**Inline selective conformal coating machine**

**Who needs it**
- Contract electronics assemblers who mask and coat boards by hand. They buy line equipment from our catalogue and set it up themselves.
- They want boards to arrive from the previous machine, be coated only where needed, and move on.

**Volume and cost**
- 300 a year
- Factory cost at or below EUR 24,000

**Work**
- Boards 60 to 400 mm wide, up to 400 mm long and 3 kg, with parts up to 80 mm tall above and below
- One UV-curing coating, laid as a spray and as a fine bead in the same cycle
- Spray anywhere on a 400 x 400 mm board, both patterns anywhere up to 340 mm long
- 2 kg of applicators carried
- 700 mm/s travel along and across the line; repeatability ±0.05 mm
- Board transport at 4 m/min or faster

**Room**
- 1050 mm along the line, 1550 mm deep without the operator's station
- Screen and keyboard may reach 800 mm into the aisle, but stay in front of this machine and its neighbours
- At most 650 kg; rolled into place by hand

**Must fit**
- SMEMA line: transfer height 900 ±20 mm, fixed front edge, 5 mm board edges free for handling, two 14-pin sockets
- 230 V single phase, 2.2 kW; air at 0.4 MPa
- Extraction of 15 m³/min through a 150 mm duct overhead
- Monitor with VESA 100 mount

**Environment and safety**
- Solvent vapour and sticky drips inside; mist and UV light must stay in, while the operator can watch
- Electrics kept apart from coating and solvent
- Motion stops when someone opens the work area, presses stop, or extraction fails

# The design

**The board stands still**

The line fixes the board's front edge, its height and the 5 mm I may touch. Something must move over 400 x 400 mm. A table that moves the board would sweep 800 mm each way, and would have to lift the board off its conveyor and put it back. A jointed arm behind the line must reach the far corner, about 540 mm away. There ±0.05 mm is 0.05/540 = 0.09 mrad at the shoulder, which this price won't buy. So I let the board stop on its conveyor and put a three-axis gantry above it.

Two applicators sit 70 mm apart on the head, each on its own air slide with 50 mm of stroke, so the idle one clears parts up to 50 mm tall. A 16 mm bore at 0.4 MPa pushes with 80 N and pulls with about 60 N; 2 kg weighs 20 N.

The spacing costs reach. Between limit switches X travels 452 mm, so both nozzles share 452 - 70 = 382 mm. The board stop therefore has two mounting places 70 mm apart. From the second, the spray nozzle covers a board of 450 mm.

**One screw on one side**

I estimate 40 kg moving in Y and 18 kg in X. A 400 W servo gives 1.27 N m. On a 40 mm belt pulley that is 64 N, or 1.6 m/s² for the bridge, and a gearbox would add backlash. On a ball screw of 20 mm lead it is 2π x 1.27 x 0.9/0.020 = 359 N, or 9 m/s², and 800 mm/s needs only 2400 rpm. X gets the same motor and lead. Z carries about 6 kg, or 60 N. A 200 W servo on a 10 mm lead gives 362 N, and a spring-applied brake holds the head when power goes.

A Y screw in the middle would hang over the work. Two screws would need a second servo, drive and screw. The cost aim decides for one screw, outside the left riser. The price is skew. With the carriage at the right, the centre of mass lies about 0.52 m from the screw, and a full-force stop of 1070 N gives 556 N m. Two rails with blocks 140 mm apart take that as 556/(2 x 0.14) = 2.0 kN a block. I choose size 20 guides, and six M5 screws plus two pins in each bridge foot.

The turning screw adds 1.62 x 0.01²/2 x (2π/0.020)² = 8 kg to the 40 kg, so that stop takes 48 x 0.8²/(2 x 1070) = 14 mm. The limit switches stand only 13 mm ahead of the bumpers. They must move inward before release, by a distance that also counts the motor's rotor and the drive's delay.

The bridge is a 6063 extrusion, 134 mm high and 80 mm deep, with the X screw in a channel between its rails. Its second moment of area is about 8.0 x 10⁶ mm⁴. The 18 kg carriage bends it by 177 x 710³/(48 x 69,000 x 8.0 x 10⁶) = 0.002 mm. A solid plate 30 mm thick weighs about as much, but is only 30 mm deep in the direction of a Y stop.

**Accuracy without machining the frame**

The frame is welded from 60 and 40 mm steel tube. Machining it whole would need a large mill 300 times a year. Instead, a 15 mm steel deck, faced on both sides, lies on eight pads with peelable shims. It weighs 0.772 x 1.136 x 0.015 x 7850 = 103 kg. A 100 mm granite table would weigh 237 kg and take the machine past 650 kg.

Two welded risers stand on the deck. Their feet and rail pads are ground true to each other after welding. Each ball screw has a preloaded bearing pair at the motor and a floating bearing at the far end. Both blocks sit on pins reamed in one jig.

**Holding 5 mm of board**

Rubber belts under the board would sit in solvent and sticky drips, so I use stainless roller chain with extended pins. The chain runs behind the rail's lip, and only the pins reach 5 mm under the board. A 13-tooth sprocket moves 124 mm a turn, so 40 rpm is 5 m/min. At 3 N m the pull is 3/0.0199 = 151 N.

The front rail is fixed. The rear one rides on two 20 mm shafts and is moved by two Tr16 x 4 screws, joined by a toothed belt and turned by one stepper. These screws hold their place without current. Both rails come from one extrusion die, since turning a length end for end gives the other hand.

**Vapour, drips and wires**

An electrical cabinet beside the gantry, even 250 mm wide, would break the 1050 mm limit. The electrics go into the rear of the base, in a bay closed by panel, webs and lid. Two fans blow room air in, and no hose enters. Tanks stand in a drip tray at the front. Extraction draws 0.25 m³/s through a 140 mm roof hole, or 16 m/s; a flow switch opens below 5 m/s.

Fourteen cables and hoses go through the Y carrier, in two layers, and those for the head go on through the X carrier. The coating hoses hang in bows that leave slack for Z and the air slides.

**Making and building 300**

Skins are laser-cut, folded and powder coated, which needs no dedicated press tools. Bearing blocks, saddle and Z slider are milled 6061. Parts that meet solvent are mostly 304. Servos, screws, guides, valves, cylinders, chains and most electrics are bought.

Frame, electrical panel and bay lid come first, then deck, risers and conveyor. The bridge is built on the bench and set on its blocks. The head follows, then electrical devices, tanks, skins and the console. The spill pan and drip tray slide out through the front. Tanks and electrics each have a lower door.

**Check against the brief**

- Boards: met for width, which runs from 50 to 460 mm, and for tall parts above, which have 100 mm. Below, they have about 84 mm over the looped lead of the rear chain motor. That loop changes shape as the rail moves, so this is to be tested at every width, and the lead tied lower if it rises above 820 mm.
- Board of 3 kg: met. With one chain it weighs 3.8 x 9.81 = 37 N, which the 151 N pull would move even at a friction coefficient of 1.
- Coated area: met for parts up to 50 mm tall, 450 mm long for spray and 381 mm for both patterns, by 452 mm across. Beside taller parts it is missed (see the idle nozzle below). Boards longer than 381 mm need the stop and its sensor moved by hand.
- Payload of 2 kg: met on force, 60 N against 20 N. The moment on the air slides in a full-force stop has yet to be worked out.
- Travel speed: met, 800 mm/s. Transport: met, 5 m/min.
- Repeatability: to be tested, with the skew of the one-sided drive.
- Length: met, 925 mm over the card pocket. That pocket stands out 22 mm, so a neighbour just as deep must keep that distance. A side tunnel over an open conveyor (see mist and UV) may pass the 1050 mm, which is to be checked once its length is known.
- Depth: met, 1380 mm over fittings.
- Operator's station: met. It reaches about 700 mm into the aisle. With its arm swung until it lies along the line, the trays would stand about 70 mm behind the front line, where a neighbour of equal depth would be hit. So the right-hand stop pin ends the swing 15° sooner: at 470 mm from the rod, that brings the trays forward by 470 x 0.262 = 123 mm, to about 50 mm before the front line. With 10° the trays would just clear it, but the mouse's lead would still hang behind it.
- Mass: I plan on 530 kg; adding up the parts gives nearer 580 kg. Both meet 650 kg, and it is to be weighed. With 650 kg on three castors, each takes 217 kg of its 250 kg. It rolls with the feet screwed up; the push that this takes by hand is to be measured.
- SMEMA: met; the feet give ±20 mm, the front rail is fixed, the pins reach 5 mm under the board, and both sockets are fitted.
- Power: met. Servos 1000/0.8, 24 V supply 480/0.9, computer and screen 85 W make about 1.9 kW.
- Air, duct and VESA mount: met. The slides are sized for 0.4 MPa and the valves need 0.3, a 148 mm collar takes the 150 mm duct, and the monitor plate has four holes 100 mm apart.
- Mist and UV: missed at the side openings, and otherwise to be tested. The operator watches through a window of 560 x 605 mm with a UV-blocking pane. The strip curtains end 15 mm above the board's underside, so the lower 115 mm of each side opening is closed only by the next machine in the line. An arm also fits through there to the moving head, so each side needs an opaque tunnel to its neighbour, with a switch on the safety relay. Its length over an open conveyor has to be worked out from an arm's reach, and its air gaps from the 0.25 m³/s that extraction draws in, mostly through these openings.
- Separate electrics: met for drives, supplies and controllers, which sit in the closed bay. It is missed for motors, sensors, solenoids, lamps and the main switch, which have to stay outside it, near the coating. In solvent vapour they could start a fire, so the flow switch must cut the power of all but the sealed main switch and itself, and be of a type approved for such vapour. The vapour of the worst spill has to be worked out at 5 m/s against its explosive limit, also below the deck, where tanks and solenoids stand and little of that air passes.
- Safe stop: missed at the side openings until their tunnels have switches, and otherwise to be tested. Stop button, both upper doors, the lower front door and the flow switch act on a two-channel relay. The lower front door also lets a hand in to the chains and the head, so a key lock alone would not do, and it has a switch like those of the upper doors. The lower rear door has only a key lock. The model below still lacks the tunnels and the power cut with its approved flow switch, and both hold up its release.
- Cost: not costed; the single Y screw, unmachined frame, shared rail die and folded skins serve it. Parts and labour at 300 a year have to be added up against EUR 24,000 before release.

One more miss and one trade-off stay. The idle nozzle is only 50 mm higher than the working one and always 70 mm beside it, so no path can steer it round a taller part that stands there. Air slides with more than 80 mm of stroke must replace the present ones; they aren't in the model yet. And the operator must swing the console aside before lifting the window door.

design.py (build123d, millimetres) builds the pieces and their assembly, and ends with product, the parts list, where each made piece names the folder of its shop programs. Its other words: bodies: what moves as one, the first standing still; joins: how the copies of a body hold; joints: a tree, each at 0 in the pose drawn; stops: copies that meet at the end of a range; loops: pins that close a linkage; couples: gears, screws, belts and cables; cables: drawn only; order: each copy with the way it comes from, and how far; show: about six seconds of the product at work; yearly: how many are made in a year; spec: the ratings, loads, sizes and flows of such a product; drives: what moves each axis; tools: tool points with their payload; tolerances: datums, sizes and fits that matter, by piece. Part 1 of 7:

FILE: design.py
"""Inline selective conformal coating robot: a three-axis gantry with two valves over a chain conveyor, in a steel cabinet.
x runs along the line, y to the rear, z up."""
import math
from collections import defaultdict, namedtuple
from contextlib import contextmanager

from build123d import *


UP, DOWN, FRONT, BACK, LEFT, RIGHT = (0, 0, 1), (0, 0, -1), (0, -1, 0), (0, 1, 0), (-1, 0, 0), (1, 0, 0)
SIDES, CENTRE = (-1, 1), [(0, 0)]


def pair(u, v=0):
    return [(-u, v), (u, v)]


def four(u, v, about=(0, 0)):
    return [(about[0] + a * u, about[1] + b * v) for a in SIDES for b in SIDES]


def square_on(circle):
    """Four holes at 45 degrees on a bolt circle."""
    return four(circle / math.sqrt(8), circle / math.sqrt(8))


def row(count, pitch, about=0):
    return [about + (k - (count - 1) / 2) * pitch for k in range(count)]


# ---------------------------------------------------------------- stock and standards
SKIN, CHASSIS, BRACKET = 1.52, 2.28, 3.04  # 16, 13 and 11 gauge sheet
PLATE_5, PLATE_6, PLATE_10, PLATE_13, PLATE_16 = 4.76, 6.35, 9.53, 12.7, 15.88
PITCH = {3: 0.5, 4: 0.7, 5: 0.8, 6: 1, 8: 1.25, 10: 1.5, 16: 2}
CLEAR = {3: 3.4, 4: 4.5, 5: 5.5, 6: 6.6, 8: 9, 10: 11}
CAP_HEAD = {3: 5.5, 4: 7, 5: 8.5, 6: 10, 8: 13}
COUNTERBORE = {3: 6.5, 4: 8, 5: 10, 6: 11}
SUNK_HEAD = 2.24  # ISO 10642: head across, per mm of thread
CLINCH_HOLE, SMALL_CLINCH_HOLE, STANDOFF_HOLE, STUD_HOLE, EARTH_HOLE = 6.4, 5.4, 4.2, 4, 5  # for M5 and M4 nuts, M3 standoffs, M4 and M5 studs
LEAD_IN, RING_PRESS, JOURNAL_PRESS = 0.5, 0.02, 0.008  # a pressed outer ring sits in an N7 bore, an inner ring on a k5 journal
DOWEL_PRESS = 0.02  # holes are reamed under size for a dowel
DIAMOND_PLAY = {(4, 16): 0.04, (5, 16): 0.05, (5, 24): 0.07}  # of a diamond pin's head, by its size
SMEMA_HOLE, SMEMA_SCREWS = 26, four(14.3, 14.3)  # flange of a size 17 CPC socket
GLAND_THREAD, CORD_D = 20, 9
BUTTON_HOLE, BUTTON_THREAD = 22.3, 22  # IEC 60947-5-1 panel hole
VESA = 100  # VESA MIS-D, four M4

# ---------------------------------------------------------------- cabinet
WIDTH, DEPTH, HEIGHT, TOWER_TOP = 900, 1300, 1675, 1980
SKIRT, SEAM, SILL = 130, 815, 950  # lower edge of the skin, base to hood, band to window door
EDGE_R, GAP = 16, 2
ROOF_LIP = 20
DOOR_W, DOOR_FLANGE = 670, 20
FACE_Y = DEPTH / 2
POST_X = DOOR_W / 2 + GAP  # inner edge of the corner posts
POST_LIP, LIP_SCREW_X = 20, 326
BASE_Z = (SKIRT, SEAM - GAP / 2)
HOOD_Z = (SEAM + GAP / 2, HEIGHT - ROOF_LIP - 0.5)
LOWER_DOOR_Z, REAR_DOOR_Z = (SKIRT + 3, SEAM - 3), (SILL + 3, HEIGHT - ROOF_LIP - 3)
HINGE_SPAN, HINGE_L, HINGE_LEAF, HINGE_T = 510, 62, 22, 6
HINGE_X = DOOR_W / 2 + GAP / 2
HINGE_HOLE, HINGE_ROWS = 15, (-18, 18)
LOCK_X, KEEPER, CAM_PLAY = 292, (18, 60), 0.7
LOCK_Z = {LOWER_DOOR_Z: sum(LOWER_DOOR_Z) / 2, REAR_DOOR_Z: 1195}
EARTH_X, DOOR_EARTH, POST_EARTH, LID_EARTH_Y = 295, (11.5, 150), (-610, 860), -395  # where the earth straps go
OPENING_Y, OPENING_Z = (-400, 140), (800, 1000)  # the board's way through the sides, which still need tunnels to the line's next machines
CURTAIN, CURTAIN_Z, CURTAIN_SLITS, CURTAIN_STUD_Z = (560, 2), (915, 1024), (15, 35, 2), 1014  # wide, thick; slits: how many, their pitch and width
RIB, RIB_Z = (25, 920), (1030, 1450)  # inside the upper side panels
FAN_AT, FAN, FAN_HOLES = (400, 420), 120, 105
EXHAUST_AT, EXHAUST_D, COLLAR_H, DUCT_FOOT = (165, 110), 148, 50, 22  # takes a 150 duct
FLOW_SWITCH, FLOW_SWITCH_AT, FLOW_SWITCH_HOLES = (50, 36), (EXHAUST_AT[0], EXHAUST_AT[1] + 120), 33
PROBE, PROBE_Z, FLOW_LEAD_AT = (6, 65), 12, (355, 620)
TOWER_AT = (385, 600)

# window door
WINDOW_W, WINDOW_Z, WINDOW_R = 560, (1017, 1622), 10
TONGUE_TOP, TONGUE_TIP, TONGUE_H = 314, 262, 33
WINDOW_DOOR_Z = SILL + 3
LID_Y = -348  # hinge line on the roof
LID_HINGE_X, LID_OPEN = 230, 75
HINGE_BAR, HINGE_BAR_Y = (25, 15), LID_Y - 16.5
PANE_T, PANE_LAP, GASKET_T = 5, 12, 6
PANE_SPACER, PANE_PLAY, PANE_STUD_ROW, PANE_STRIP = (6, 9), 0.5, row(5, 135), (560, 20)  # the spacers squeeze the foam from 6 to 4
HANDLE_L, HANDLE_D, HANDLE_WALL, HANDLE_Z, HANDLE_OUT, HANDLE_POST = 480, 18, 1.5, 988, 40, (22, 26)
HANDLE_PLAY, HANDLE_BACKING = 0.2, (60, 30)
CHEEK_W, CHEEK_TOE = 25, 40
BUFFER = (12, 6)
STRUT_X, STRUT_DOOR, STRUT_FRAME = 318, (-622, 1320), (-415, 1550)  # gas spring pivots (y, z)
STRUT_TUBE, STRUT_GUIDE = (18, 215), 25  # the rod's guide and seal pack

# controls
STOP_AT, MAIN_AT, MAIN_HOLES = (-392, 1592), (385, 1564), 48
STRIP_AT, STRIP = (385, 1328), (44, 340)
BUTTON_Z = row(6, 51.5, STRIP_AT[1])
GAUGE_AT, GAUGE_WINDOW, GAUGE_RECESS = (-212, 886), (140, 104), 12
GAUGE_X, GAUGE_Z, REGULATOR_Z = 31, 28, -30  # from the middle of the recess
GAUGE_D, REGULATOR_THREAD = 40, 28
ESD_AT, ESD_THREAD = [(304, 866), (304, 848)], 8
HOLDER, HOLDER_AT = (64, 22, 220), (-600, 1532)  # card holder on the left post
HOOK, HOOK_AT = (14, 22, 20), (-605, 1315)  # under it, for the wrist strap
DOOR_SWITCH_X, DOOR_SWITCH_Y, DOOR_SWITCH_HOLES, DOOR_LEAD_Y = 190, 31, 18, 62
SERVICE_Z, GLAND_X, AIR_INLET_X, SMEMA_X = 880, -250, -170, (130, 200)  # on the rear band

# console
ROD_AT, ROD_D, ROD_PLAY, ROD_Z = (378, -690), 20, 0.05, (816, 1121)
ROD_BRACKET_W, LOWER_BRACKET_H, ROD_FLOOR = 30, 28, 5
GROMMET_Z, GROMMET_HOLE, SMALL_GROMMET = 882, 50, 10
ARM_Z, ARM_H, ARM_W = 1025, 30, 62
ARM_TOP = ARM_Z + ARM_H
BUSH_D, BUSH_L, BUSH_FLANGE = 23, 12, (30, 1.5)
WAVE_GAP = 0.7
UPPER_BRACKET_Z = ARM_TOP + BUSH_FLANGE[1] + WAVE_GAP
SWIVEL, SWIVEL_PIN, SWIVEL_PIN_R, SWIVEL_PIN_DEPTH = (-65, 10), (6, 30), 22, 18  # from before the window to parked at the right, still in front of the next machine; two pins stop it
MAST_AT, MAST_BAR, MAST_TOP = (615, -800), (65, 15), 1440
MONITOR, MONITOR_Z = (445, 38, 295), 1392
TRAY_X, TRAY_Y, TRAY_LIP = (392, 842), (-1003, -785), 17
MOUSE_TRAY, MOUSE_SCREWS = (145, 170), [(826, -975), (826, -865)]
TRAY_SCREWS = pair(150, -170)  # from the monitor post
KEYBOARD = (438, 140, 26, 46)  # long, deep, high in front and behind

# ---------------------------------------------------------------- frame
TUBE, LIGHT_TUBE, TUBE_WALL = 60, 40, 5  # the wall gives M5 screws one diameter of thread
FRAME_X, FRAME_Y = WIDTH / 2 - SKIN, 570
INNER_X = FRAME_X - TUBE
FOOT_PLATE, FOOT_X, CASTER_X, CASTER_HOLES = (200, 100), 405, 300, (35, 25)
FRAME_Z = SKIRT + PLATE_16
DECK_Z, DECK_T, DECK_PAD = 740, 15, (60, 40, 12)
DECK_SHIM = (11, 36, 1)  # peeled until the deck lies on all eight pads before its screws go in
DECK = (772, 1136)
LOW_RAIL_Z, HIGH_RAIL_Z = FRAME_Z + TUBE / 2, DECK_Z - DECK_T - DECK_SHIM[2] - DECK_PAD[2] - TUBE / 2
CROSS_Y = (TUBE / 2 - FRAME_Y, -260, 260, FRAME_Y - TUBE / 2)
DECK_SCREWS = [(x, y) for x in (-270, 270) for y in CROSS_Y]
REAR_SLOT, REAR_SLOT_AT, FRONT_SLOT, FRONT_SLOT_AT = (310, 36), (150, 492), (28, 70), (296, -475)  # cable ways; the front ones lie beside the spill pan's way out
ROOF_RAIL_Z, SILL_RAIL_Z = HEIGHT - SKIN - LIGHT_TUBE / 2, SILL - SKIN - LIGHT_TUBE / 2
HINGE_RAIL_Y = LID_Y + GAP + LIGHT_TUBE / 2
BASE_SCREW_Z, HOOD_SCREW_Z, SKIN_SCREW_Y = (230, 490, 750), (880, 1240, 1590), 13
SIDE_SCREW_Y, BAND_SCREW_X, ROOF_SCREW_Y = (-250, 250), (-280, -100, 100, 280), (-520, -170, 170, 520)
LAMP_L, LAMP_HOLES, UV_L, UV_HOLES = 600, 290, 500, 240
FLOOR_Z = FRAME_Z + TUBE
FLOOR_SCREWS = [(x, y) for x in (-LIP_SCREW_X, LIP_SCREW_X) for y in CROSS_Y]

# ---------------------------------------------------------------- gantry
HEAD_X, NOZZLE_Y, TIP_Z = 115, -330, 965
X_RANGE, Y_RANGE, Z_RANGE = (-235 - HEAD_X, 235 - HEAD_X), (-65, 435), (-30, 80)  # between the bumpers
X_OVERRUN, Y_OVERRUN = 9, 13  # from a limit switch to its bumper; at full speed the drives stop X in 5.4 and Y in 12
LIFT_STROKE, VALVE_PITCH, AIR_MPA = 50, 70, 0.4

# Profile rail guides: rail wide, high, long, screws, their pitch and size, counterbore
Guide = namedtuple("Guide", "w h length count pitch screw sunk block_w height block_l across along tap")
Y_GUIDE = Guide(20, 17.5, 740, 12, 60, 5, 8.5, 44, 30, 77, 16, 18, 5)
X_GUIDE = Guide(15, 15, 640, 11, 60, 4, 5.3, 34, 28, 61, 13, 13, 4)
Z_GUIDE = Guide(12, 8, 210, 8, 25, 3, 4.5, 27, 13, 45, 10, 10, 3)
Y_BLOCK_PITCH, X_BLOCK_PITCH, Z_BLOCK_PITCH = 140, 62, 46
# One rail of each axis is pushed against a datum, and the other is run in by the slide.
X_LEDGE, Z_LEDGE, Y_DATUM_PINS = 2.5, 1.5, [(-Y_GUIDE.w / 2 - 2, y) for y in row(3, 300)]

# Ball screw drives, measured along the screw from the housing's bearing face toward the motor.
Bearing = namedtuple("Bearing", "bore outer w ring")
B6001, B6000, B608 = Bearing(12, 28, 8, 17.1), Bearing(10, 26, 8, 15.1), Bearing(8, 22, 7, 12.5)
Drive = namedtuple("Drive", "d lead travel fixed floating stub nut nut_l flange flats circle bolt bumper support")
Y_DRIVE = Drive(20, 20, Y_RANGE, B6001, B6000, 10, 36, 70, 58, 48, 47, 6, (30, 21, 16), 36)
X_DRIVE = Drive(16, 20, X_RANGE, B6001, B6000, 10, 28, 60, 48, 40, 38, 5, (30, 21, 16), 36)
Z_DRIVE = Drive(12, 10, Z_RANGE, B608, B608, 6, 24, 50, 42, 32, 32, 4, (22, 14, 8), 20)
AXIS_H, HOUSING_W, HOUSING_L, HOUSING_FLOOR, UPRIGHTS = 32, 60, 80, 12, (20, 12)
HOUSING_BOLTS, HOUSING_DOWELS = four(23, 16, (0, 44)), pair(23, 44)
SERVO, SERVO_PILOT, SERVO_CIRCLE, SERVO_SHAFT, SERVO_FLANGE = 60, 50, 70, (14, 30), 8  # 60 mm servo flange
SERVO_L, BRAKE_SERVO_L = 99, 125
RETAINER_D, RETAINER_T, RETAINER_CIRCLE, SPIGOT = 48, 6, 38, 2
RETAINER_GAP = 0.5  # under the flange; two rings at their narrowest and a deep seat use up 0.34 of it
LOCKNUT_L, COUPLING, COUPLING_AT = 10, (32, 33), 33
NUT_NOSE, NUT_FLANGE, NUT_BRACKET = 7, 10, (52, 35)
NUT_BRACKET_BOLTS = (17, 9)
SUPPORT_BOSS, SUPPORT_BOLT, SUPPORT_PITCH, SUPPORT_DOWEL = 34, 23, 18, 11
COVER_SCREW_X = 8
AXIS_BAND = 0.02  # plus or minus, on the foot, the pin holes and the bearing bore of each housing and end support


def nut_nose(drive):
    return -RETAINER_T - drive.bumper[2] - drive.travel[1]


def nut_seat(drive):
    """The face that the nut's flange bears on."""
    return nut_nose(drive) - NUT_NOSE - NUT_FLANGE


def support_face(drive):
    return nut_nose(drive) + drive.travel[0] - drive.nut_l - drive.bumper[2]


def support_bolts(drive):
    return [p for along in row(drive.support // SUPPORT_PITCH, SUPPORT_PITCH, support_face(drive) - drive.support / 2) for p in pair(SUPPORT_BOLT, along)]


def support_bore(drive):
    """It clears the screw's shoulder."""
    return drive.floating.bore + 6


def support_dowels(drive):
    return pair(SUPPORT_DOWEL, support_face(drive) - drive.support / 2)


def drive_dowels(drive):
    """Two under the housing and two under the end support, reamed in one jig, set both ends of a screw in line."""
    return HOUSING_DOWELS + support_dowels(drive)


# head, from the nozzles to the rear
VALVE, VALVE_BODY, VALVE_YOKE, VALVE_CYLINDER, VALVE_TOP = 26, 50, 85, (105, 155), 195
VALVE_SCREWS, VALVE_DOWELS, VALVE_PLATE = pair(8, 76), [(0, 56), (0, 80)], (36, 252)
LIFT_W, LIFT_L, LIFT_BODY, LIFT_TABLE, LIFT_Z = 40, 125, 20, 10, 1165
LIFT_SCREWS, TABLE_SCREWS = [(-14, 15), (14, 110)], four(9, 25, (0, 62))
HEAD_PLATE, HEAD_PLATE_Z = (140, 158), 1150
HOSE_BAR, HOSE_BAR_SCREWS, HOSE_X = (195, 42, 20), pair(62, 1298), (-85, -70, -45, -25, -8, 8, 25, 45, 70, 85)
HEAD_PLATE_Y = NOZZLE_Y + VALVE / 2 + PLATE_6 + LIFT_TABLE + LIFT_BODY
SLIDER_FRONT, SLIDER_W, SLIDER_L, SLIDER_GAP, SLIDER_WING, SLIDER_WEB = 36, 124, 92, 62, 46, 28
SLIDER_RELIEF, SLIDER_Z = 9, 1228
SLIDER_SCREWS, SLIDER_DOWELS = four(39, 23), pair(39)
Z_SCREW_Y = HEAD_PLATE_Y + PLATE_10 + SLIDER_FRONT
Z_BASE_W, Z_BASE_T, Z_BASE_Z = 130, 12, (1140, 1427)
Z_BASE_Y = Z_SCREW_Y + AXIS_H
Z_HOUSING_Z, Z_RAIL_X, Z_RAIL_Z, Z_SENSOR_Z = Z_BASE_Z[1] - HOUSING_L, 47, 1251, 1390
Z_SIDE_SCREW_Z, Z_SIDE_RETURN = row(3, 125, sum(Z_BASE_Z) / 2), 18
Z_CAP, Z_CAP_SCREWS, Z_CAP_LEAD = (138, 76), pair(46, Z_BASE_T / 2), (Z_RAIL_X + 4.5, -9)
MAST_W, MAST_Z, MAST_REACH, MAST_SCREWS = 96, (1390, 1622), 60, four(38, 9, (0, 1409))
MAST_WINDOW, MAST_WINDOW_Y, TRIM_WALL = (76, 22), 22 - MAST_REACH, 2
BANK, BANK_Z = (64, 42, 56), 1580  # solenoid bank

# bridge
BEAM_Z, BEAM_H, BEAM_D, BEAM_L, BEAM_WALL = 1288, 134, 80, 770, (8, 6)
CHANNEL = (66, 36)
SADDLE, SADDLE_T, SADDLE_SLOT = (124, 176), 28, (138, 16)
SADDLE_Y = Z_BASE_Y + Z_BASE_T
SADDLE_SCREWS, SADDLE_DOWELS = pair(45, 79) + pair(22, -79), [(0, -79), (0, 79)]
BEAM_Y = SADDLE_Y + SADDLE_T + X_GUIDE.height
BRIDGE_Y = BEAM_Y + BEAM_D / 2
X_RAIL_Z, X_HOUSING_X = 50, 254
X_COVER_H, X_COVER_LIP, X_STANDOFF, X_COVER_SCREWS = 130, 10, 52, four(370, 50)
SENSOR_HOLES, SENSOR_H, X_SENSOR_Y, FLAG = 9.5, 18, 14, (24, 69, 8.5)  # the flags pass 3 over the floors of the sensors' slots
FLAG_SCREWS = pair(6, 7)
BRIDGE_FOOT_X, BRIDGE_FOOT_L, BRIDGE_EAR_X, BRIDGE_EAR_L = (308, 385), 220, 440, 50
Y_NUT_OFFSET = -85
FOOT_BOLT_X, FOOT_BOLT_Y = row(3, 30, -8), 26  # outward from the rail; the screws keep the bridge square, which is driven at one end
FOOT_BOLTS = [(u, side * FOOT_BOLT_Y) for u in FOOT_BOLT_X for side in SIDES]
FOOT_DOWELS = [(sum(FOOT_BOLT_X[:2]) / 2, side * FOOT_BOLT_Y) for side in SIDES]

# cable carriers
CARRIER_W, CARRIER_H, CARRIER_LINK, CARRIER_END, CARRIER_HOLES = 50, 24, 35, 50, (35, 11)
CARRIER_BEND, CARRIER_HINGE = 30, (-3, 40)  # degrees a link, as laid and at most
CARRIER_RISE = CARRIER_LINK / math.tan(math.radians(CARRIER_BEND / 2))
Carrier = namedtuple("Carrier", "loop low high")  # where the loop begins, and the links of its lower and upper run
X_CARRIER, X_CARRIER_Y = Carrier(-170, 2, 6), BEAM_Y + 53
Y_CARRIER, Y_CARRIER_X = Carrier(-110, 7, 2), 415

# risers
RISER_X, RISER_TUBE, LEG_TUBE, RISER_WALL, RISER_Y = 355, (50, 100), (50, 80), 5, (-525, 470)
GRIND_STOCK = 0.5  # a welded riser is straightened, and then its soles and pads are ground true to each other
RAIL_PAD, SCREW_PAD_T, SOLE_T, Y_RAIL_Y = (35, 12, 750), 4 - GRIND_STOCK, PLATE_13 - GRIND_STOCK, 90
Y_RAIL_Z = BEAM_Z - BEAM_H / 2 - PLATE_16 - Y_GUIDE.height
RISER_Z = Y_RAIL_Z - RAIL_PAD[1] - RISER_TUBE[1] / 2
LEG_Y = (RISER_Y[0] + LEG_TUBE[1] / 2, RISER_Y[1] - LEG_TUBE[1] / 2)
LEG_Z = (DECK_Z + SOLE_T, RISER_Z - RISER_TUBE[1] / 2)
SOLE, SOLE_BOLTS, SOLE_DOWEL = (62, 140), four(20, 58), 58
Y_SCREW_X = -RISER_X - RISER_TUBE[0] / 2 - SCREW_PAD_T - AXIS_H
Y_HOUSING_Y = BRIDGE_Y + Y_NUT_OFFSET + NUT_BRACKET[1] / 2 - nut_seat(Y_DRIVE)
Y_COVER_Z, Y_COVER_SCREWS = (1105, 1198), [(y, 1118) for y in row(3, 330, Y_RAIL_Y)]
Y_SENSOR_Z = Y_RAIL_Z + Y_GUIDE.height + PLATE_16 - 1 - FLAG[1]
Y_SENSOR_Y = [BRIDGE_Y + end + side * (FLAG[0] / 2 - Y_OVERRUN) for side, end in zip(SIDES, Y_RANGE)]
CARRIER_TRAY_Y, CARRIER_TRAY_SCREWS = (-150, 430), [(y, RISER_Z + 8) for y in row(3, 260, 140)]
LINER_Z, LINER_SCREW_Z, HATCH, HATCH_AT = (764, 1134), (800, 1020), (90, 36), (223, 800)

# ---------------------------------------------------------------- conveyor
PASS_Z, BOARD_Y, BOARD_W, BOARD_WIDTHS = 900, -360, 250, (50, 460)  # SMEMA height; the fixed edge; as set; its range
BOARD, BOARD_OUT = (330, 1.6), 600
CHAIN_PITCH, CHAIN_H, CHAIN_W, CHAIN_PLATE, PIN_D, PIN_OUT = 9.525, 9, 10, 2.5, 3.6, 9.5  # ANSI 35 with D-1 pins
CHAIN_BACK, CHAIN_PLAY, LINKS, TEETH = 4.5, 0.5, 202, 13  # the chain runs behind the rail's guide lip, and its pins reach 5 under the board
SPROCKET_R = CHAIN_PITCH / 2 / math.sin(math.pi / TEETH)
IDLER_X, IDLER_Z, DRIVE_X = 422, PASS_Z - PIN_D / 2 - SPROCKET_R, 170
SNUB_Z = IDLER_Z - 2 * SPROCKET_R  # two idlers lead the return run down round the drive sprocket
IDLERS = pair(IDLER_X, IDLER_Z) + [(DRIVE_X - side * 2 * SPROCKET_R, SNUB_Z) for side in SIDES]
CHAIN_DRIVE = (DRIVE_X, SNUB_Z - (LINKS - 2 * TEETH) * CHAIN_PITCH / 2 + 2 * (IDLER_X - SPROCKET_R))  # where a new chain is tight
TAKE_UP = (-3, 16)  # of the motor, downward: 32 of chain, or 1.7%, which is more than two links
RAIL_L, RAIL_Z, RAIL_WEB, RAIL_ROOF = 894, (828, 910), (16.5, 28.5), 6  # the web is measured outward from the board's edge
LIP_GAP, CHAIN_GUIDE, FLARE, TOP_LINE = 0.3, 5.5, (12, 3), 20  # lip over the pins; outer guide under them; SMEMA lead-in; line of the holes in the top
STRIP_BAR, STRIP_RAMP = 12, 45
NIP_GUARD, NIP_SCREW_X, SHIM = (53, 17, 1.21), 375, 0.5  # reach from the idler, radius, 18 gauge
WEAR_STRIPS = [(0, 780, IDLER_Z + SPROCKET_R, 4), (-150, 480, IDLER_Z - SPROCKET_R, 3)]  # middle, length, chain line, screws
GEARMOTOR, GEARMOTOR_CIRCLE, GEARMOTOR_SHAFT = 60, 70, 10
MOTOR_PLATE, MOTOR_PLATE_SCREWS = ((-34, 34), (-32, 99)), four(12, 16, (DRIVE_X, 862))
STAND_X, STAND_W, STAND_T, CROSS_Z = 326, 110, 20, 785  # shafts and screws lie beyond the nozzles' reach
SHAFT_OFFSET, SHAFT_D, SHAFT_SEAT, SHAFT_THREAD = 27.5, 20, 10, 18  # guide shaft outboard, width screw inboard of the stand's middle
STAND_TOP, REAR_STAND_TOP, CARRIER_BOTTOM = 850, 820, 760
HOME_Z, HOME_THREAD, HOME_L, HOME_DOG = 811, 8, 60, 52  # the width's home sensor, in the left rear stand, and its dog on the carrier
HOME_Y = BOARD_Y + BOARD_WIDTHS[1] + RAIL_WEB[1] + STAND_T + HOME_DOG + 1
STAND_SCREWS, STAND_BOLT_X = [(-42, 839), (-8, 839)], 47  # the rails' screws lie inboard of the risers' legs
FRONT_STAND_Y, REAR_STAND_Y = BOARD_Y - RAIL_WEB[1], 235  # their inner faces
BALL_BUSH, BALL_BUSH_FLANGE, BALL_BUSH_CIRCLE = (32, 42), (42, 8), 43  # LMK20UU
WIDTH_LEAD, WIDTH_NUT, WIDTH_NUT_FLANGE, WIDTH_NUT_CIRCLE = 4, (22, 30), (42, 7), 32
COLLAR = (32, 14)
PULLEY_R, PULLEY_Y, BELT = 15.35, REAR_STAND_Y + STAND_T + 3, (10, 2.2)  # HTD 5M, 20 teeth
ROLLER_D, ROLLER_Z, ROLLER_SLOT = 24, 797.3, 24  # takes up a 1295-5M belt
GUARD_Y, GUARD_TOP, GUARD_L = PULLEY_Y + 17, 824, (536, 634)
GUARD_SCREWS = pair(240, GUARD_Y + 15)
STEPPER, STEPPER_Y, STEPPER_HOLES, STEPPER_PILOT = 56, GUARD_Y + 50, 47.14, 38.1  # NEMA 23
STEPPER_FEET = pair(39, 22)
EDGE_SLIDE, EDGE_STROKE, EDGE_SLIDE_Z = (28, 15, 8, 50), 10, 858  # wide, body, table, long
EDGE_SCREWS, EDGE_TABLE_SCREWS = [(-9, 8), (9, 42)], pair(7, 25)
CLAMP_X, CLAMP_L, CLAMP_SPARE = 65, 150, 1.5  # stroke that is left on a 1.6 board, so that the bar presses
STOP_X, STOP_EDGE = 226, 190  # both nozzles reach the edge at which the board stops
STOP_SHIFT = VALVE_PITCH  # the stop and its sensor have a second set of holes, from which the spray valve covers a board of 450
TROUGH_X, TROUGH = -190, (150, 30, 22)
PURGE_X, PURGE_CUP, PURGE_PEG, PURGE_WALL, PURGE_FLOOR = -65, (36, 24), (6.2, 8), 6, 4
DRAIN, DRAIN_Z, DRAIN_L = 8, PURGE_FLOOR + 4.5, 17
TROUGH_SCREW = TROUGH[0] / 2 + 14
BOARD_SENSOR, BOARD_SENSOR_X, BOARD_SENSOR_HOLES = (32, 20, 12), (-400, 180, 400), pair(12.5, 10)
LENS_H, LENS_TILT, SENSOR_FEET = 28, 40, (-31, -19)  # the beams meet the board 12 inside its edge, 7 past the pins' tips
PAN, PAN_Y = (528, 530, 13), -155  # it slides out between the front stands, through the front door

# ---------------------------------------------------------------- electrics and fluids
# The electrics have a bay of their own, shut off from tanks and chamber by the panel, two webs and a lid. Both fans blow room air into it, which leaves under its door.
PANEL_W, PANEL_Y = 775, CROSS_Y[2] + TUBE / 2 + CHASSIS  # the face that the devices stand on
BAY_TOP, BAY_WEB_T, BAY_LID_LIP = HIGH_RAIL_Z + TUBE / 2, 5, 15
LID_ENTRY, LID_ENTRY_AT = (REAR_SLOT[0], 34), (REAR_SLOT_AT[0], REAR_SLOT_AT[1] - 1)
SIDE_ENTRY, SIDE_ENTRY_AT = (80, 28), (367, 607)
DIN_Z, DIN_L, DUCT_Z, DUCT, ROW_TOP = 592, 700, 478, (700, 80, 60), 415
DIN_SCREW_X = (-330, -120, 120, 330)
DIN_DEVICES = {"Terminal block": (40, 60, 52), "Circuit breaker": (36, 85, 75), "Control breaker": (36, 85, 75), "Contactor": (45, 78, 90), "Safety relay": (45, 100, 115),
               "Power supply": (63, 125, 113), "Distribution block": (90, 60, 52), "Chain driver": (30, 100, 100), "Width driver": (34, 118, 76)}  # wide, high, deep
DIN_ROW = [("Terminal block", 330), ("Circuit breaker", 290), ("Terminal block", 250), ("Control breaker", 210), ("Contactor", 160), ("Contactor", 110), ("Safety relay", 60),
           ("Power supply", 0), ("Distribution block", -100), ("Chain driver", -190), ("Chain driver", -240), ("Width driver", -300)]
WALL_DEVICES = {"Mains filter": (56, 100, 52), "Servo drive": (45, 150, 135), "Motion controller": (60, 150, 110), "Industrial PC": (80, 150, 135)}
WALL_ROW = [("Mains filter", 320), ("Servo drive", 240), ("Servo drive", 180), ("Servo drive", 120), ("Motion controller", 40), ("Industrial PC", -60)]
WALL_EAR = 8
IO_BOARD, IO_AT, IO_HOLES, IO_STANDOFF = (160, 100, 1.6), (-240, 340), four(75, 45), 12
IO_PLUGS = {"24V": (69, 33), "INPUTS": (-38, 41), "OUTPUTS": (28, 41), "BUS": (-14, -42), "SMEMA": (58, -42)}  # on the board
EARTH_AT, BEAM_EARTH, Z_BASE_EARTH = (340, 520), (300, 50), (57, 1420)
AIR_PLATE_X, AIR_PLATE_Y, AIR_PLATE_Z = (215, INNER_X), -525, (445, 545)  # on the right front post, at hand behind the front door
AIR_UNIT_AT, STOP_BANK_AT, AIR_UNIT_HOLES = (255, 530), (333, 490), 25
DRIP_TRAY, DRIP_TRAY_Y = (560, 320, 75), -330  # holds 12 l
TANKS = {"Coating tank": (230, 300, (-125, -330)), "Solvent tank": (130, 200, (100, -255))}  # across, high, place
WASTE, WASTE_AT = (120, 230), (100, -420)


# ================================================================ features
def spots(way, level, points):
    """Places on the face that looks along way; points are (x, y), (x, z) or (y, z), whichever lie in that face."""
    axis = [abs(c) for c in way].index(1)
    return [Plane(origin=(*p[:axis], level, *p[axis:]), x_dir=BACK if axis == 0 else RIGHT, z_dir=way).location for p in points]


def slab(x, y, z, mode=Mode.ADD):
    """A box between two values of each coordinate."""
    with Locations((min(x), min(y), min(z))):
        Box(abs(x[1] - x[0]), abs(y[1] - y[0]), abs(z[1] - z[0]), align=Align.MIN, mode=mode)


def span(size, about=0):
    return about - size / 2, about + size / 2


def boss(places, d, height):
    with Locations(*places):
        Cylinder(d / 2, height, align=(Align.CENTER, Align.CENTER, Align.MIN))


def drill(places, d, depth):
    with Locations(*places):
        Cylinder(d / 2, depth, align=(Align.CENTER, Align.CENTER, Align.MAX), mode=Mode.SUBTRACT)


def tap(places, size, depth):
    """A blind thread, with its core drilled three pitches deeper."""
    drill(places, size, depth)
    drill(places, round(size - PITCH[size], 1), depth + 3 * PITCH[size])


def bevel(places, d, mouth):
    with Locations(*places):
        Cone(d / 2, mouth / 2, (mouth - d) / 2, align=(Align.CENTER, Align.CENTER, Align.MAX), mode=Mode.SUBTRACT)


def seat(places, d, depth):
    """A reamed or bored hole with its lead-in."""
    drill(places, d, depth)
    bevel(places, d, d + 2 * LEAD_IN)


def counterbore(places, size, depth, sunk=None):
    drill(places, CLEAR[size], depth)
    drill(places, COUNTERBORE[size], sunk or size + 0.5)


def countersink(places, size, depth):
    drill(places, CLEAR[size], depth)
    bevel(places, CLEAR[size], SUNK_HEAD * size)


def window(places, w, h, r, depth):
    """Rounded cut-outs; with r = h / 2 they are slots."""
    with BuildSketch(*[Plane(p) for p in places]) as cut:
        SlotOverall(max(w, h), min(w, h), rotation=0 if w > h else 90) if 2 * r >= min(w, h) else RectangleRounded(w, h, r)
    extrude(cut.sketch, -depth, mode=Mode.SUBTRACT)


def prism(way, between, outline, rounds=0, mode=Mode.ADD):
    """An outline, with its corners rounded, drawn out along an axis."""
    plane, start = section_plane(way, between)
    with BuildSketch(plane) as section:
        Polygon(*outline, align=None)
        if rounds:
            fillet(section.vertices(), rounds)
    extrude(section.sketch, max(between) - start, dir=way, mode=mode)


def section_plane(way, between):
    start = min(between)
    return {RIGHT: Plane.YZ.offset(start), BACK: Plane.XZ.offset(-start), UP: Plane.XY.offset(start)}[way], start


def fold(way, between, line, t, outer=None):
    """Folded sheet, drawn out along an axis. The metal lies to the left of the line; bends have an inside radius of t, or the outside radius given for their corner."""
    points = [Vector(p) for p in line]
    normals = [Vector(0, 0, 1).cross(b - a).normalized() for a, b in zip(points, points[1:])]
    turns = list(zip([normals[0], *normals], [*normals, normals[-1]]))
    other = [p + (a + b) * (t / (1 + a.dot(b))) for p, (a, b) in zip(points, turns)]
    plane, start = section_plane(way, between)
    with BuildSketch(plane) as section:
        Polygon(*points, *other[::-1], align=None)
        for k in range(1, len(points) - 1):
            outside, inside = (points[k], other[k]) if turns[k][0].cross(turns[k][1]).Z > 0 else (other[k], points[k])
            radius = (outer or {}).get(k, 2 * t)
            fillet(section.vertices().sort_by_distance(outside)[0], radius)
            fillet(section.vertices().sort_by_distance(inside)[0], radius - t)
    extrude(section.sketch, max(between) - start, dir=way)


def pan(w, d, h, t):
    """A panel on z = 0 with four flanges turned up, relieved at the corners."""
    relief = 2 * t + 1
    fold(BACK, span(d - 2 * relief), [(-w / 2, h), (-w / 2, 0), (w / 2, 0), (w / 2, h)], t)
    fold(RIGHT, span(w - 2 * relief), [(-d / 2, h), (-d / 2, 0), (d / 2, 0), (d / 2, h)], t)


def tube(way, length, w, h, wall):
    """Hollow section about the origin."""
    with BuildSketch(section_plane(way, span(length))[0]) as section:
        RectangleRounded(w, h, 2 * wall)
        RectangleRounded(w - 2 * wall, h - 2 * wall, wall, mode=Mode.SUBTRACT)
    extrude(section.sketch, length, dir=way)


def turned(profile, mode=Mode.ADD):
    """A profile of (diameter, z) turned about z."""
    with BuildSketch(Plane.XZ) as half:
        Polygon(*[(d / 2, z) for d, z in profile], align=None)
    revolve(half.sketch, Axis.Z, mode=mode)


def stepped(start, *steps, bore=0):
    """A round part along z: (diameter, up to z), one after the other."""
    profile = [(bore, start)]
    for d, z in steps:
        profile += [(d, profile[-1][1]), (d, z)]
    turned(profile + [(bore, steps[-1][1])])


def hexagon(flats, z, mode=Mode.ADD):
    with BuildSketch(Plane.XY.offset(z[0])) as section:
        RegularPolygon(flats / 2, 6, major_radius=False)
    extrude(section.sketch, z[1] - z[0], mode=mode)


def corners(u, v):
    return [(u[0], v[0]), (u[1], v[0]), (u[1], v[1]), (u[0], v[1])]


def lower(points, by, across=0):
    return [(u - across, v - by) for u, v in points]


def middle(between):
    return sum(between) / 2


def size_of(between):
    return between[1] - between[0]


# ================================================================ frame: welded from tube, drilled and tapped after welding
POST_Z = (FRAME_Z, ROOF_RAIL_Z - LIGHT_TUBE / 2)


def make_frame_post():
    with BuildPart() as post:
        tube(UP, size_of(POST_Z), TUBE, TUBE, TUBE_WALL)
        drill(spots(RIGHT, TUBE / 2, [p for z in BASE_SCREW_Z + HOOD_SCREW_Z for p in pair(SKIN_SCREW_Y, z - middle(POST_Z))]), 5, TUBE_WALL)
    return post.part


def make_side_rail():
    with BuildPart() as rail:
        tube(BACK, 2 * (FRAME_Y - TUBE), TUBE, TUBE, TUBE_WALL)
        drill(spots(RIGHT, TUBE / 2, [(y, 0) for y in SIDE_SCREW_Y]), 5, TUBE_WALL)
    return rail.part


def make_cross_rail():
    with BuildPart() as rail:
        tube(RIGHT, 2 * INNER_X, TUBE, TUBE, TUBE_WALL)
        drill(spots(UP, TUBE / 2, pair(LIP_SCREW_X)) + spots(BACK, TUBE / 2, pair(LIP_SCREW_X) + pair(EARTH_X)), 5, TUBE_WALL)
    return rail.part


def make_sill_rail():
    """Carries a band and the lips of the upper posts; at the rear it also ties the roof rails."""
    with BuildPart() as rail:
        tube(RIGHT, 2 * INNER_X, LIGHT_TUBE, LIGHT_TUBE, TUBE_WALL)
        drill(spots(UP, LIGHT_TUBE / 2, [(x, 0) for x in BAND_SCREW_X]) + spots(FRONT, -LIGHT_TUBE / 2, pair(LIP_SCREW_X)), 5, TUBE_WALL)
        drill(spots(DOWN, -LIGHT_TUBE / 2, [(EARTH_X, 0)]), 5, TUBE_WALL)
        drill(spots(BACK, LIGHT_TUBE / 2, pair(UV_HOLES)), 4, TUBE_WALL)
    return rail.part


def make_roof_rail():
    with BuildPart() as rail:
        tube(BACK, 2 * FRAME_Y, LIGHT_TUBE, LIGHT_TUBE, TUBE_WALL)
        drill(spots(UP, LIGHT_TUBE / 2, [(0, y) for y in ROOF_SCREW_Y]), 5, TUBE_WALL)
        drill(spots(DOWN, -LIGHT_TUBE / 2, [(0, -LAMP_HOLES), (0, LAMP_HOLES)]), 4, TUBE_WALL)
    return rail.part


def lid_hinge_holes(y):
    return [(side * LID_HINGE_X + along, y) for side in SIDES for along in HINGE_ROWS]


def make_hinge_rail():
    with BuildPart() as rail:
        tube(RIGHT, 2 * INNER_X, LIGHT_TUBE, LIGHT_TUBE, TUBE_WALL)
        drill(spots(UP, LIGHT_TUBE / 2, lid_hinge_holes(LID_Y + HINGE_HOLE - HINGE_RAIL_Y)) + spots(DOWN, -LIGHT_TUBE / 2, [(EARTH_X, 0)]), 5, TUBE_WALL)
    return rail.part


def make_strut_lug():
    """Hangs under the hinge rail; the origin is the gas spring's pivot."""
    root_y, root_z = HINGE_RAIL_Y - STRUT_FRAME[0], ROOF_RAIL_Z - LIGHT_TUBE / 2 - STRUT_FRAME[1]
    half, eye = LIGHT_TUBE / 2 - 2 * TUBE_WALL, 14
    with BuildPart() as lug:
        prism(RIGHT, span(PLATE_6), [(-eye, -eye), (eye, -eye), (root_y + half, root_z - 2 * eye), (root_y + half, root_z), (root_y - half, root_z), (-eye, eye)])
        drill(spots(RIGHT, PLATE_6 / 2, CENTRE), 6, PLATE_6)
    return lug.part


FOOT_PLATE_X, FOOT_PLATE_Y = FRAME_X - FOOT_PLATE[0] / 2, FRAME_Y - FOOT_PLATE[1] / 2


def make_foot_plate():
    """Its ear shuts the corner post, in which the mains leads rise, from below."""
    ear_x, ear_y = (POST_X + 4 - FOOT_PLATE_X, WIDTH / 2 - 4 - FOOT_PLATE_X), (FOOT_PLATE_Y - FACE_Y + 4, 0)
    with BuildPart() as plate:
        with BuildSketch():
            RectangleRounded(*FOOT_PLATE, 8)
            with Locations((middle(ear_x), middle(ear_y))):
                RectangleRounded(size_of(ear_x), size_of(ear_y), EDGE_R - 4)
        extrude(amount=PLATE_16 / 2, both=True)
        drill(spots(UP, PLATE_16 / 2, [(FOOT_X - FOOT_PLATE_X, FOOT_PLATE_Y + CROSS_Y[0])]), 16, PLATE_16)
        drill(spots(UP, PLATE_16 / 2, four(*CASTER_HOLES, (CASTER_X - FOOT_PLATE_X, 0))), 8, PLATE_16)
    return plate.part


def make_deck_pad():
    with BuildPart() as pad:
        slab(span(DECK_PAD[0]), span(DECK_PAD[1]), (0, DECK_PAD[2]))
        drill(spots(UP, DECK_PAD[2], CENTRE), 10, DECK_PAD[2])
    return pad.part


def make_floor():
    w, d, tongue_w, tongue_d = DECK[0] / 2, DECK[1] / 2, POST_X - POST_LIP - 3, FACE_Y - DOOR_FLANGE - 4
    with BuildPart() as floor:
        with BuildSketch():
            RectangleRounded(2 * w, 2 * d, 5)
            RectangleRounded(2 * tongue_w, 2 * tongue_d, 5)
        extrude(amount=SKIN)
        drill(spots(UP, SKIN, FLOOR_SCREWS), CLEAR[6], SKIN)
    return floor.part


SOLES = [(side * RISER_X, y) for side in SIDES for y in LEG_Y]
FRONT_STAND_BOLTS, REAR_STAND_BOLTS = ({side: lower(pair(STAND_BOLT_X, y), 0, -side * STAND_X) for side in SIDES} for y in (FRONT_STAND_Y - STAND_T / 2, REAR_STAND_Y + STAND_T / 2))
WIDTH_SCREW_X = STAND_X - SHAFT_OFFSET
STEPPER_BOLTS = lower(STEPPER_FEET, -STEPPER_Y, -WIDTH_SCREW_X)


def make_deck():
    """Faced on both sides; z = 0 is its top."""
    with BuildPart() as deck:
        prism(UP, (-DECK_T, 0), corners(span(DECK[0]), span(DECK[1])), 10)
        window(spots(UP, 0, [REAR_SLOT_AT]), *REAR_SLOT, REAR_SLOT[1] / 2, DECK_T)
        window(spots(UP, 0, pair(*FRONT_SLOT_AT)), *FRONT_SLOT, FRONT_SLOT[0] / 2, DECK_T)
        countersink(spots(UP, 0, DECK_SCREWS), 10, DECK_T)
        drill(spots(UP, 0, [(x + u, y + v) for x, y in SOLES for u, v in SOLE_BOLTS] + REAR_STAND_BOLTS[-1] + REAR_STAND_BOLTS[1]), 8, DECK_T)
        seat(spots(UP, 0, [(x, y + SOLE_DOWEL) for x, y in SOLES]), 8 - DOWEL_PRESS, DECK_T)
        drill(spots(UP, 0, FRONT_STAND_BOLTS[-1] + FRONT_STAND_BOLTS[1]), CLEAR[8], DECK_T)
        drill(spots(UP, 0, STEPPER_BOLTS + GUARD_SCREWS), 5, DECK_T)
    return deck.part


# ================================================================ risers: welded portals that carry the Y rails over the conveyor
def make_riser_sole():
    with BuildPart() as sole:
        with BuildSketch():
            RectangleRounded(*SOLE, 5)
        extrude(amount=SOLE_T)
        drill(spots(UP, SOLE_T, SOLE_BOLTS), CLEAR[8], SOLE_T)
        seat(spots(DOWN, 0, [(0, SOLE_DOWEL)]), 8, SOLE_T)
    return sole.part


def make_riser_leg():
    with BuildPart() as leg:
        tube(UP, size_of(LEG_Z), *LEG_TUBE, RISER_WALL)
        drill(spots(BACK, LEG_TUBE[1] / 2, [(0, z - middle(LEG_Z)) for z in LINER_SCREW_Z]), 5, RISER_WALL)
    return leg.part


def on_riser(way, points):
    """Places on a side of a riser beam, from (y, z) in the machine."""
    return spots(way, way[0] * RISER_TUBE[0] / 2, lower(points, RISER_Z, middle(RISER_Y)))


Y_SENSOR_SCREWS = [(y + side * SENSOR_HOLES, Y_SENSOR_Z) for y in Y_SENSOR_Y for side in SIDES]


def make_left_riser_beam():
    def along_screw(points):
        return on_riser(LEFT, [(Y_HOUSING_Y + v, RISER_Z + u) for u, v in points])

    with BuildPart() as beam:
        tube(BACK, size_of(RISER_Y), *RISER_TUBE, RISER_WALL)
        drill(along_screw(HOUSING_BOLTS + support_bolts(Y_DRIVE)) + on_riser(RIGHT, Y_COVER_SCREWS), 5, RISER_WALL)
        seat(along_screw(drive_dowels(Y_DRIVE)), 4 - DOWEL_PRESS, RISER_WALL)
        drill(on_riser(RIGHT, Y_SENSOR_SCREWS), 3, RISER_WALL)
    return beam.part


def make_right_riser_beam():
    with BuildPart() as beam:
        tube(BACK, size_of(RISER_Y), *RISER_TUBE, RISER_WALL)
        drill(on_riser(RIGHT, CARRIER_TRAY_SCREWS) + on_riser(LEFT, Y_COVER_SCREWS), 5, RISER_WALL)
    return beam.part


def make_rail_pad():
    with BuildPart() as pad:
        slab(span(RAIL_PAD[0]), span(RAIL_PAD[2]), (-RAIL_PAD[1], 0))
        drill(spots(UP, 0, [(0, y) for y in row(Y_GUIDE.count, Y_GUIDE.pitch)]), Y_GUIDE.screw, RAIL_PAD[1])
        seat(spots(UP, 0, Y_DATUM_PINS), 4 - DOWEL_PRESS, RAIL_PAD[1])
    return pad.part


def make_screw_pad():
    """One ground face for both ends of the Y screw; y = 0 lies under the housing's bearing face. Its holes go on through the riser's wall."""
    with BuildPart() as pad:
        slab(span(HOUSING_W), (support_face(Y_DRIVE) - Y_DRIVE.support, HOUSING_L), (-SCREW_PAD_T, 0))
        drill(spots(UP, 0, HOUSING_BOLTS + support_bolts(Y_DRIVE)), 5, SCREW_PAD_T)
        seat(spots(UP, 0, drive_dowels(Y_DRIVE)), 4 - DOWEL_PRESS, SCREW_PAD_T)
    return pad.part


def make_y_cover(side):
    """Keeps mist off a Y rail; x = 0 lies on the riser's inner face."""
    with BuildPart() as cover:
        line = [(SKIN, 0), (SKIN, size_of(Y_COVER_Z) - SKIN), (12, size_of(Y_COVER_Z) - SKIN)]
        fold(BACK, span(RAIL_PAD[2] + 10), line, SKIN)
        drill(spots(RIGHT, SKIN, lower(Y_COVER_SCREWS, Y_COVER_Z[0], Y_RAIL_Y)), CLEAR[5], SKIN)
        if side < 0:
            drill(spots(RIGHT, SKIN, lower(Y_SENSOR_SCREWS, Y_COVER_Z[0], Y_RAIL_Y)), CLEAR[3], SKIN)
    return cover.part


def make_left_y_cover():
    return make_y_cover(-1)


def make_right_y_cover():
    return make_y_cover(1)


Y_CARRIER_Z = BEAM_Z - BEAM_H / 2 - CARRIER_RISE
RISER_OUTER = RISER_X + RISER_TUBE[0] / 2


def carrier_holes(start=0, links=0):
    """The screws of the end bracket that follows so many links, as (along, across)."""
    return [(start + links * CARRIER_LINK + CARRIER_HOLES[0], side * CARRIER_HOLES[1]) for side in SIDES]


CARRIER_TRAY_NUTS = [(Y_CARRIER_X + v, u) for u, v in carrier_holes(Y_CARRIER.loop, Y_CARRIER.low)]


def make_carrier_tray():
    """The Y carrier lies in it; the origin is on the riser's outer face, level with the tray's floor."""
    reach = Y_CARRIER_X - RISER_OUTER
    with BuildPart() as tray:
        fold(BACK, CARRIER_TRAY_Y, [(0, 44), (0, -CHASSIS), (reach + CARRIER_W / 2 + 2, -CHASSIS)], CHASSIS)
        drill(spots(RIGHT, CHASSIS, lower(CARRIER_TRAY_SCREWS, Y_CARRIER_Z)), CLEAR[5], CHASSIS)
        drill(spots(UP, 0, lower(CARRIER_TRAY_NUTS, 0, RISER_OUTER)), SMALL_CLINCH_HOLE, CHASSIS)
    return tray.part


def make_liner():
    """Splash wall behind the work, on the risers' rear legs."""
    height = size_of(LINER_Z)
    with BuildPart() as liner:
        slab(span(2 * RISER_OUTER), (0, SKIN), (0, LEG_Z[1] - LINER_Z[0]))
        fold(RIGHT, span(2 * (RISER_X - RISER_TUBE[0] / 2 - 4)), [(SKIN, 0), (SKIN, height), (-18, height)], SKIN)
        drill(spots(BACK, SKIN, [p for z in LINER_SCREW_Z for p in pair(RISER_X, z - LINER_Z[0])]), CLEAR[6], SKIN)
        window(spots(BACK, SKIN, lower([HATCH_AT], LINER_Z[0])), *HATCH, HATCH[1] / 2, SKIN)
    return liner.part


# ================================================================ screw drives: z runs along the screw toward the motor, y away from the mounting face
def drive_housing(bearing, cover_screws):
    """Holds the motor's pilot and the pair of angular contact bearings in line; the coupling turns in the gap between."""
    with BuildPart() as housing:
        slab(span(HOUSING_W), (-AXIS_H, SERVO / 2), (0, HOUSING_L))
        slab(span(HOUSING_W), (HOUSING_FLOOR - AXIS_H, SERVO / 2), (UPRIGHTS[0], HOUSING_L - UPRIGHTS[1]), Mode.SUBTRACT)
        seat(spots(DOWN, 0, CENTRE), bearing.outer, SPIGOT + 2 * bearing.w)
        drill(spots(DOWN, 0, CENTRE), bearing.outer - 4, UPRIGHTS[0])
        seat(spots(UP, HOUSING_L, CENTRE), SERVO_PILOT, 4)
        drill(spots(UP, HOUSING_L, CENTRE), COUPLING[0] + 6, UPRIGHTS[1])
        tap(spots(DOWN, 0, square_on(RETAINER_CIRCLE)), 4, 10)
        tap(spots(UP, HOUSING_L, square_on(SERVO_CIRCLE)), 4, UPRIGHTS[1])
        drill(spots(BACK, HOUSING_FLOOR - AXIS_H, HOUSING_BOLTS), CLEAR[5], HOUSING_FLOOR)
        seat(spots(FRONT, -AXIS_H, HOUSING_DOWELS), 4, HOUSING_FLOOR)
        if cover_screws:
            tap(spots(BACK, SERVO / 2, pair(COVER_SCREW_X, UPRIGHTS[0] / 2)), 4, 8)
    return housing.part


def make_drive_housing():
    return drive_housing(X_DRIVE.fixed, False)


def make_z_housing():
    return drive_housing(Z_DRIVE.fixed, True)


def retainer_sizes(bearing):
    """Bore, spigot, and the recess that clears the inner ring."""
    return math.ceil(bearing.ring) + 1, bearing.outer - 0.1, bearing.outer - 4


def retainer(bearing):
    """Its flange stands clear of the housing, so that the screws press the spigot on the outer rings and these against the shoulder."""
    bore, spigot, recess = retainer_sizes(bearing)
    with BuildPart() as ring:
        turned([(bore, -RETAINER_T), (RETAINER_D, -RETAINER_T), (RETAINER_D, -RETAINER_GAP), (spigot, -RETAINER_GAP), (spigot, SPIGOT - LEAD_IN), (spigot - 2 * LEAD_IN, SPIGOT),
                (recess, SPIGOT), (recess, SPIGOT - 1), (bore, SPIGOT - 1)])
        drill(spots(DOWN, -RETAINER_T, square_on(RETAINER_CIRCLE)), CLEAR[4], RETAINER_T)
    return ring.part


def make_bearing_retainer():
    return retainer(X_DRIVE.fixed)


def make_z_retainer():
    return retainer(Z_DRIVE.fixed)

def end_support(drive, cover_screws):
    """The far bearing floats in it; z = 0 faces the nut."""
    bearing, length = drive.floating, drive.support
    with BuildPart() as support:
        slab(span(HOUSING_W), (-AXIS_H, HOUSING_FLOOR - AXIS_H), (-length, 0))
        slab(span(SUPPORT_BOSS), (-AXIS_H, SERVO / 2), (-length, 0))
        seat(spots(DOWN, -length, CENTRE), bearing.outer, bearing.w + 2)
        drill(spots(DOWN, -length, CENTRE), support_bore(drive), length)
        drill(spots(BACK, HOUSING_FLOOR - AXIS_H, lower(support_bolts(drive), support_face(drive))), CLEAR[5], HOUSING_FLOOR)
        seat(spots(FRONT, -AXIS_H, lower(support_dowels(drive), support_face(drive))), 4, 10)
        if cover_screws:
            tap(spots(BACK, SERVO / 2, pair(COVER_SCREW_X, -length / 2)), 4, 8)
    return support.part


def make_end_support():
    return end_support(X_DRIVE, False)


def make_z_support():
    return end_support(Z_DRIVE, True)


def bumper(drive):
    """Those of X and Y take up 18 J at half their height; the bridge at full speed has 13."""
    outside, bore, high = drive.bumper
    with BuildPart() as ring:
        stepped(0, (outside, high), bore=bore)
    return ring.part


def make_bumper():
    return bumper(X_DRIVE)


def make_z_bumper():
    return bumper(Z_DRIVE)


def nut_bracket(drive, reach):
    """z = 0 takes the nut's flange; the face at y = reach is screwed to the slide."""
    with BuildPart() as bracket:
        slab(span(NUT_BRACKET[0]), (-drive.flats / 2 - 2, reach), (-NUT_BRACKET[1], 0))
        seat(spots(UP, 0, CENTRE), drive.nut, NUT_BRACKET[1])
        tap(spots(UP, 0, square_on(drive.circle)), drive.bolt, 12)
        tap(spots(BACK, reach, four(*NUT_BRACKET_BOLTS, (0, -NUT_BRACKET[1] / 2))), 5, 11)
    return bracket.part


def make_x_nut_bracket():
    return nut_bracket(X_DRIVE, AXIS_H)


def make_y_nut_bracket():
    return nut_bracket(Y_DRIVE, Y_RAIL_Z + Y_GUIDE.height - RISER_Z)


# ================================================================ bridge
def block_holes(guide, pitch):
    """The screws of two blocks on one rail, as (across, along)."""
    return [p for along in row(2, pitch) for p in four(guide.across, guide.along, (0, along))]


def bridge_foot(side):
    """Sits on two Y blocks, with its origin over the rail; its ear takes the Y nut on the left and the carrier on the right."""
    inner, outer, ear = (side * (x - RISER_X) for x in (*BRIDGE_FOOT_X, BRIDGE_EAR_X))
    end = side * BRIDGE_FOOT_L / 2
    step = end - side * BRIDGE_EAR_L
    with BuildPart() as foot:
        prism(UP, (0, PLATE_16), [(inner, -end), (outer, -end), (outer, step), (ear, step), (ear, end), (inner, end)], 7)
        counterbore(spots(UP, PLATE_16, block_holes(Y_GUIDE, Y_BLOCK_PITCH)), Y_GUIDE.tap, PLATE_16)
        drill(spots(UP, PLATE_16, [(side * u, v) for u, v in FOOT_BOLTS]), CLEAR[5], PLATE_16)
        seat(spots(UP, PLATE_16, [(side * u, v) for u, v in FOOT_DOWELS]), 5, PLATE_16)
        if side < 0:
            drill(spots(UP, PLATE_16, four(*NUT_BRACKET_BOLTS, (Y_SCREW_X + RISER_X, Y_NUT_OFFSET))), CLEAR[5], PLATE_16)
            tap(spots(RIGHT, inner, [(u, PLATE_16 - 1 - v) for u, v in FLAG_SCREWS]), 3, 7)
        else:
            tap(spots(UP, PLATE_16, [(Y_CARRIER_X - RISER_X + v, u) for u, v in carrier_holes(Y_CARRIER.loop - BRIDGE_Y, Y_CARRIER.high)]), 4, 9)
    return foot.part


def make_left_bridge_foot():
    return bridge_foot(-1)


def make_right_bridge_foot():
    return bridge_foot(1)


X_SENSOR_X = [HEAD_X + end + side * (FLAG[0] / 2 - X_OVERRUN) for side, end in zip(SIDES, X_RANGE)]


def beam_section(stock=0):
    """Outline and voids, as (y, z) from the middle of the rail face. The rails' seats and ledge, the channel's floor and the underside are extruded with stock, and milled."""
    h, c, (thick, thin), ledge = BEAM_H / 2, CHANNEL[0] / 2, BEAM_WALL, stock - X_RAIL_Z - X_GUIDE.w / 2
    land = [(CHANNEL[1] - y, side * (HOUSING_W / 2 + 1)) for side, y in ((1, 0), (1, stock), (-1, stock), (-1, 0)) if stock]
    outline = [(-X_LEDGE, -h - stock), (BEAM_D, -h - stock), (BEAM_D, h), (-stock, h), (-stock, c), (CHANNEL[1], c), *land, (CHANNEL[1], -c), (-stock, -c), (-stock, ledge), (-X_LEDGE, ledge)]
    boxes = [(thick, c + thin, h - thick), (thick, thick - h, -c - thin), (CHANNEL[1] + thick, -c, c)]
    return outline, [[(y, z0), (BEAM_D - thin, z0), (BEAM_D - thin, z1), (y, z1)] for y, z0, z1 in boxes]


def make_bridge_beam():
    outline, voids = beam_section()
    wall = BEAM_WALL[0]

    def in_channel(points):
        return spots(FRONT, CHANNEL[1], [(X_HOUSING_X + v, u) for u, v in points])

    def on_feet(points):
        return spots(DOWN, -BEAM_H / 2, [(side * (RISER_X + u), BEAM_D / 2 + v) for side in SIDES for u, v in points])

    with BuildPart() as beam:
        prism(RIGHT, span(BEAM_L), outline)
        for void in voids:
            prism(RIGHT, span(BEAM_L), void, mode=Mode.SUBTRACT)
        drill(spots(FRONT, 0, [(x, side * X_RAIL_Z) for x in row(X_GUIDE.count, X_GUIDE.pitch) for side in SIDES]), X_GUIDE.screw, wall)
        drill(spots(FRONT, 0, X_COVER_SCREWS) + in_channel(HOUSING_BOLTS + support_bolts(X_DRIVE)) + on_feet(FOOT_BOLTS), 5, wall)
        seat(in_channel(drive_dowels(X_DRIVE)), 4 - DOWEL_PRESS, wall)
        seat(on_feet(FOOT_DOWELS), 5 - DOWEL_PRESS, wall)
        drill(spots(BACK, BEAM_D, [BEAM_EARTH]), 5, BEAM_WALL[1])
        drill(spots(UP, BEAM_H / 2, [(x + side * SENSOR_HOLES, X_SENSOR_Y) for x in X_SENSOR_X for side in SIDES]), 3, wall)
        drill(spots(UP, BEAM_H / 2, [(u, X_CARRIER_Y - BEAM_Y + v) for u, v in carrier_holes(X_CARRIER.loop, X_CARRIER.low)]), 4, wall)
    return beam.part


def make_x_cover():
    with BuildPart() as cover:
        fold(RIGHT, span(BEAM_L), [(X_COVER_LIP, X_COVER_H / 2), (0, X_COVER_H / 2), (0, -X_COVER_H / 2), (X_COVER_LIP, -X_COVER_H / 2)], SKIN)
        drill(spots(FRONT, 0, X_COVER_SCREWS), CLEAR[5], SKIN)
    return cover.part


SADDLE_BLOCK_SCREWS = [(v, side * X_RAIL_Z + u) for side in SIDES for u, v in block_holes(X_GUIDE, X_BLOCK_PITCH)]
SADDLE_NUT_SCREWS = four(*NUT_BRACKET_BOLTS[::-1], (X_HOUSING_X + nut_seat(X_DRIVE) - NUT_BRACKET[1] / 2 - HEAD_X, 0))
X_FLAG_Y = BEAM_Y + X_SENSOR_Y - FLAG[1]
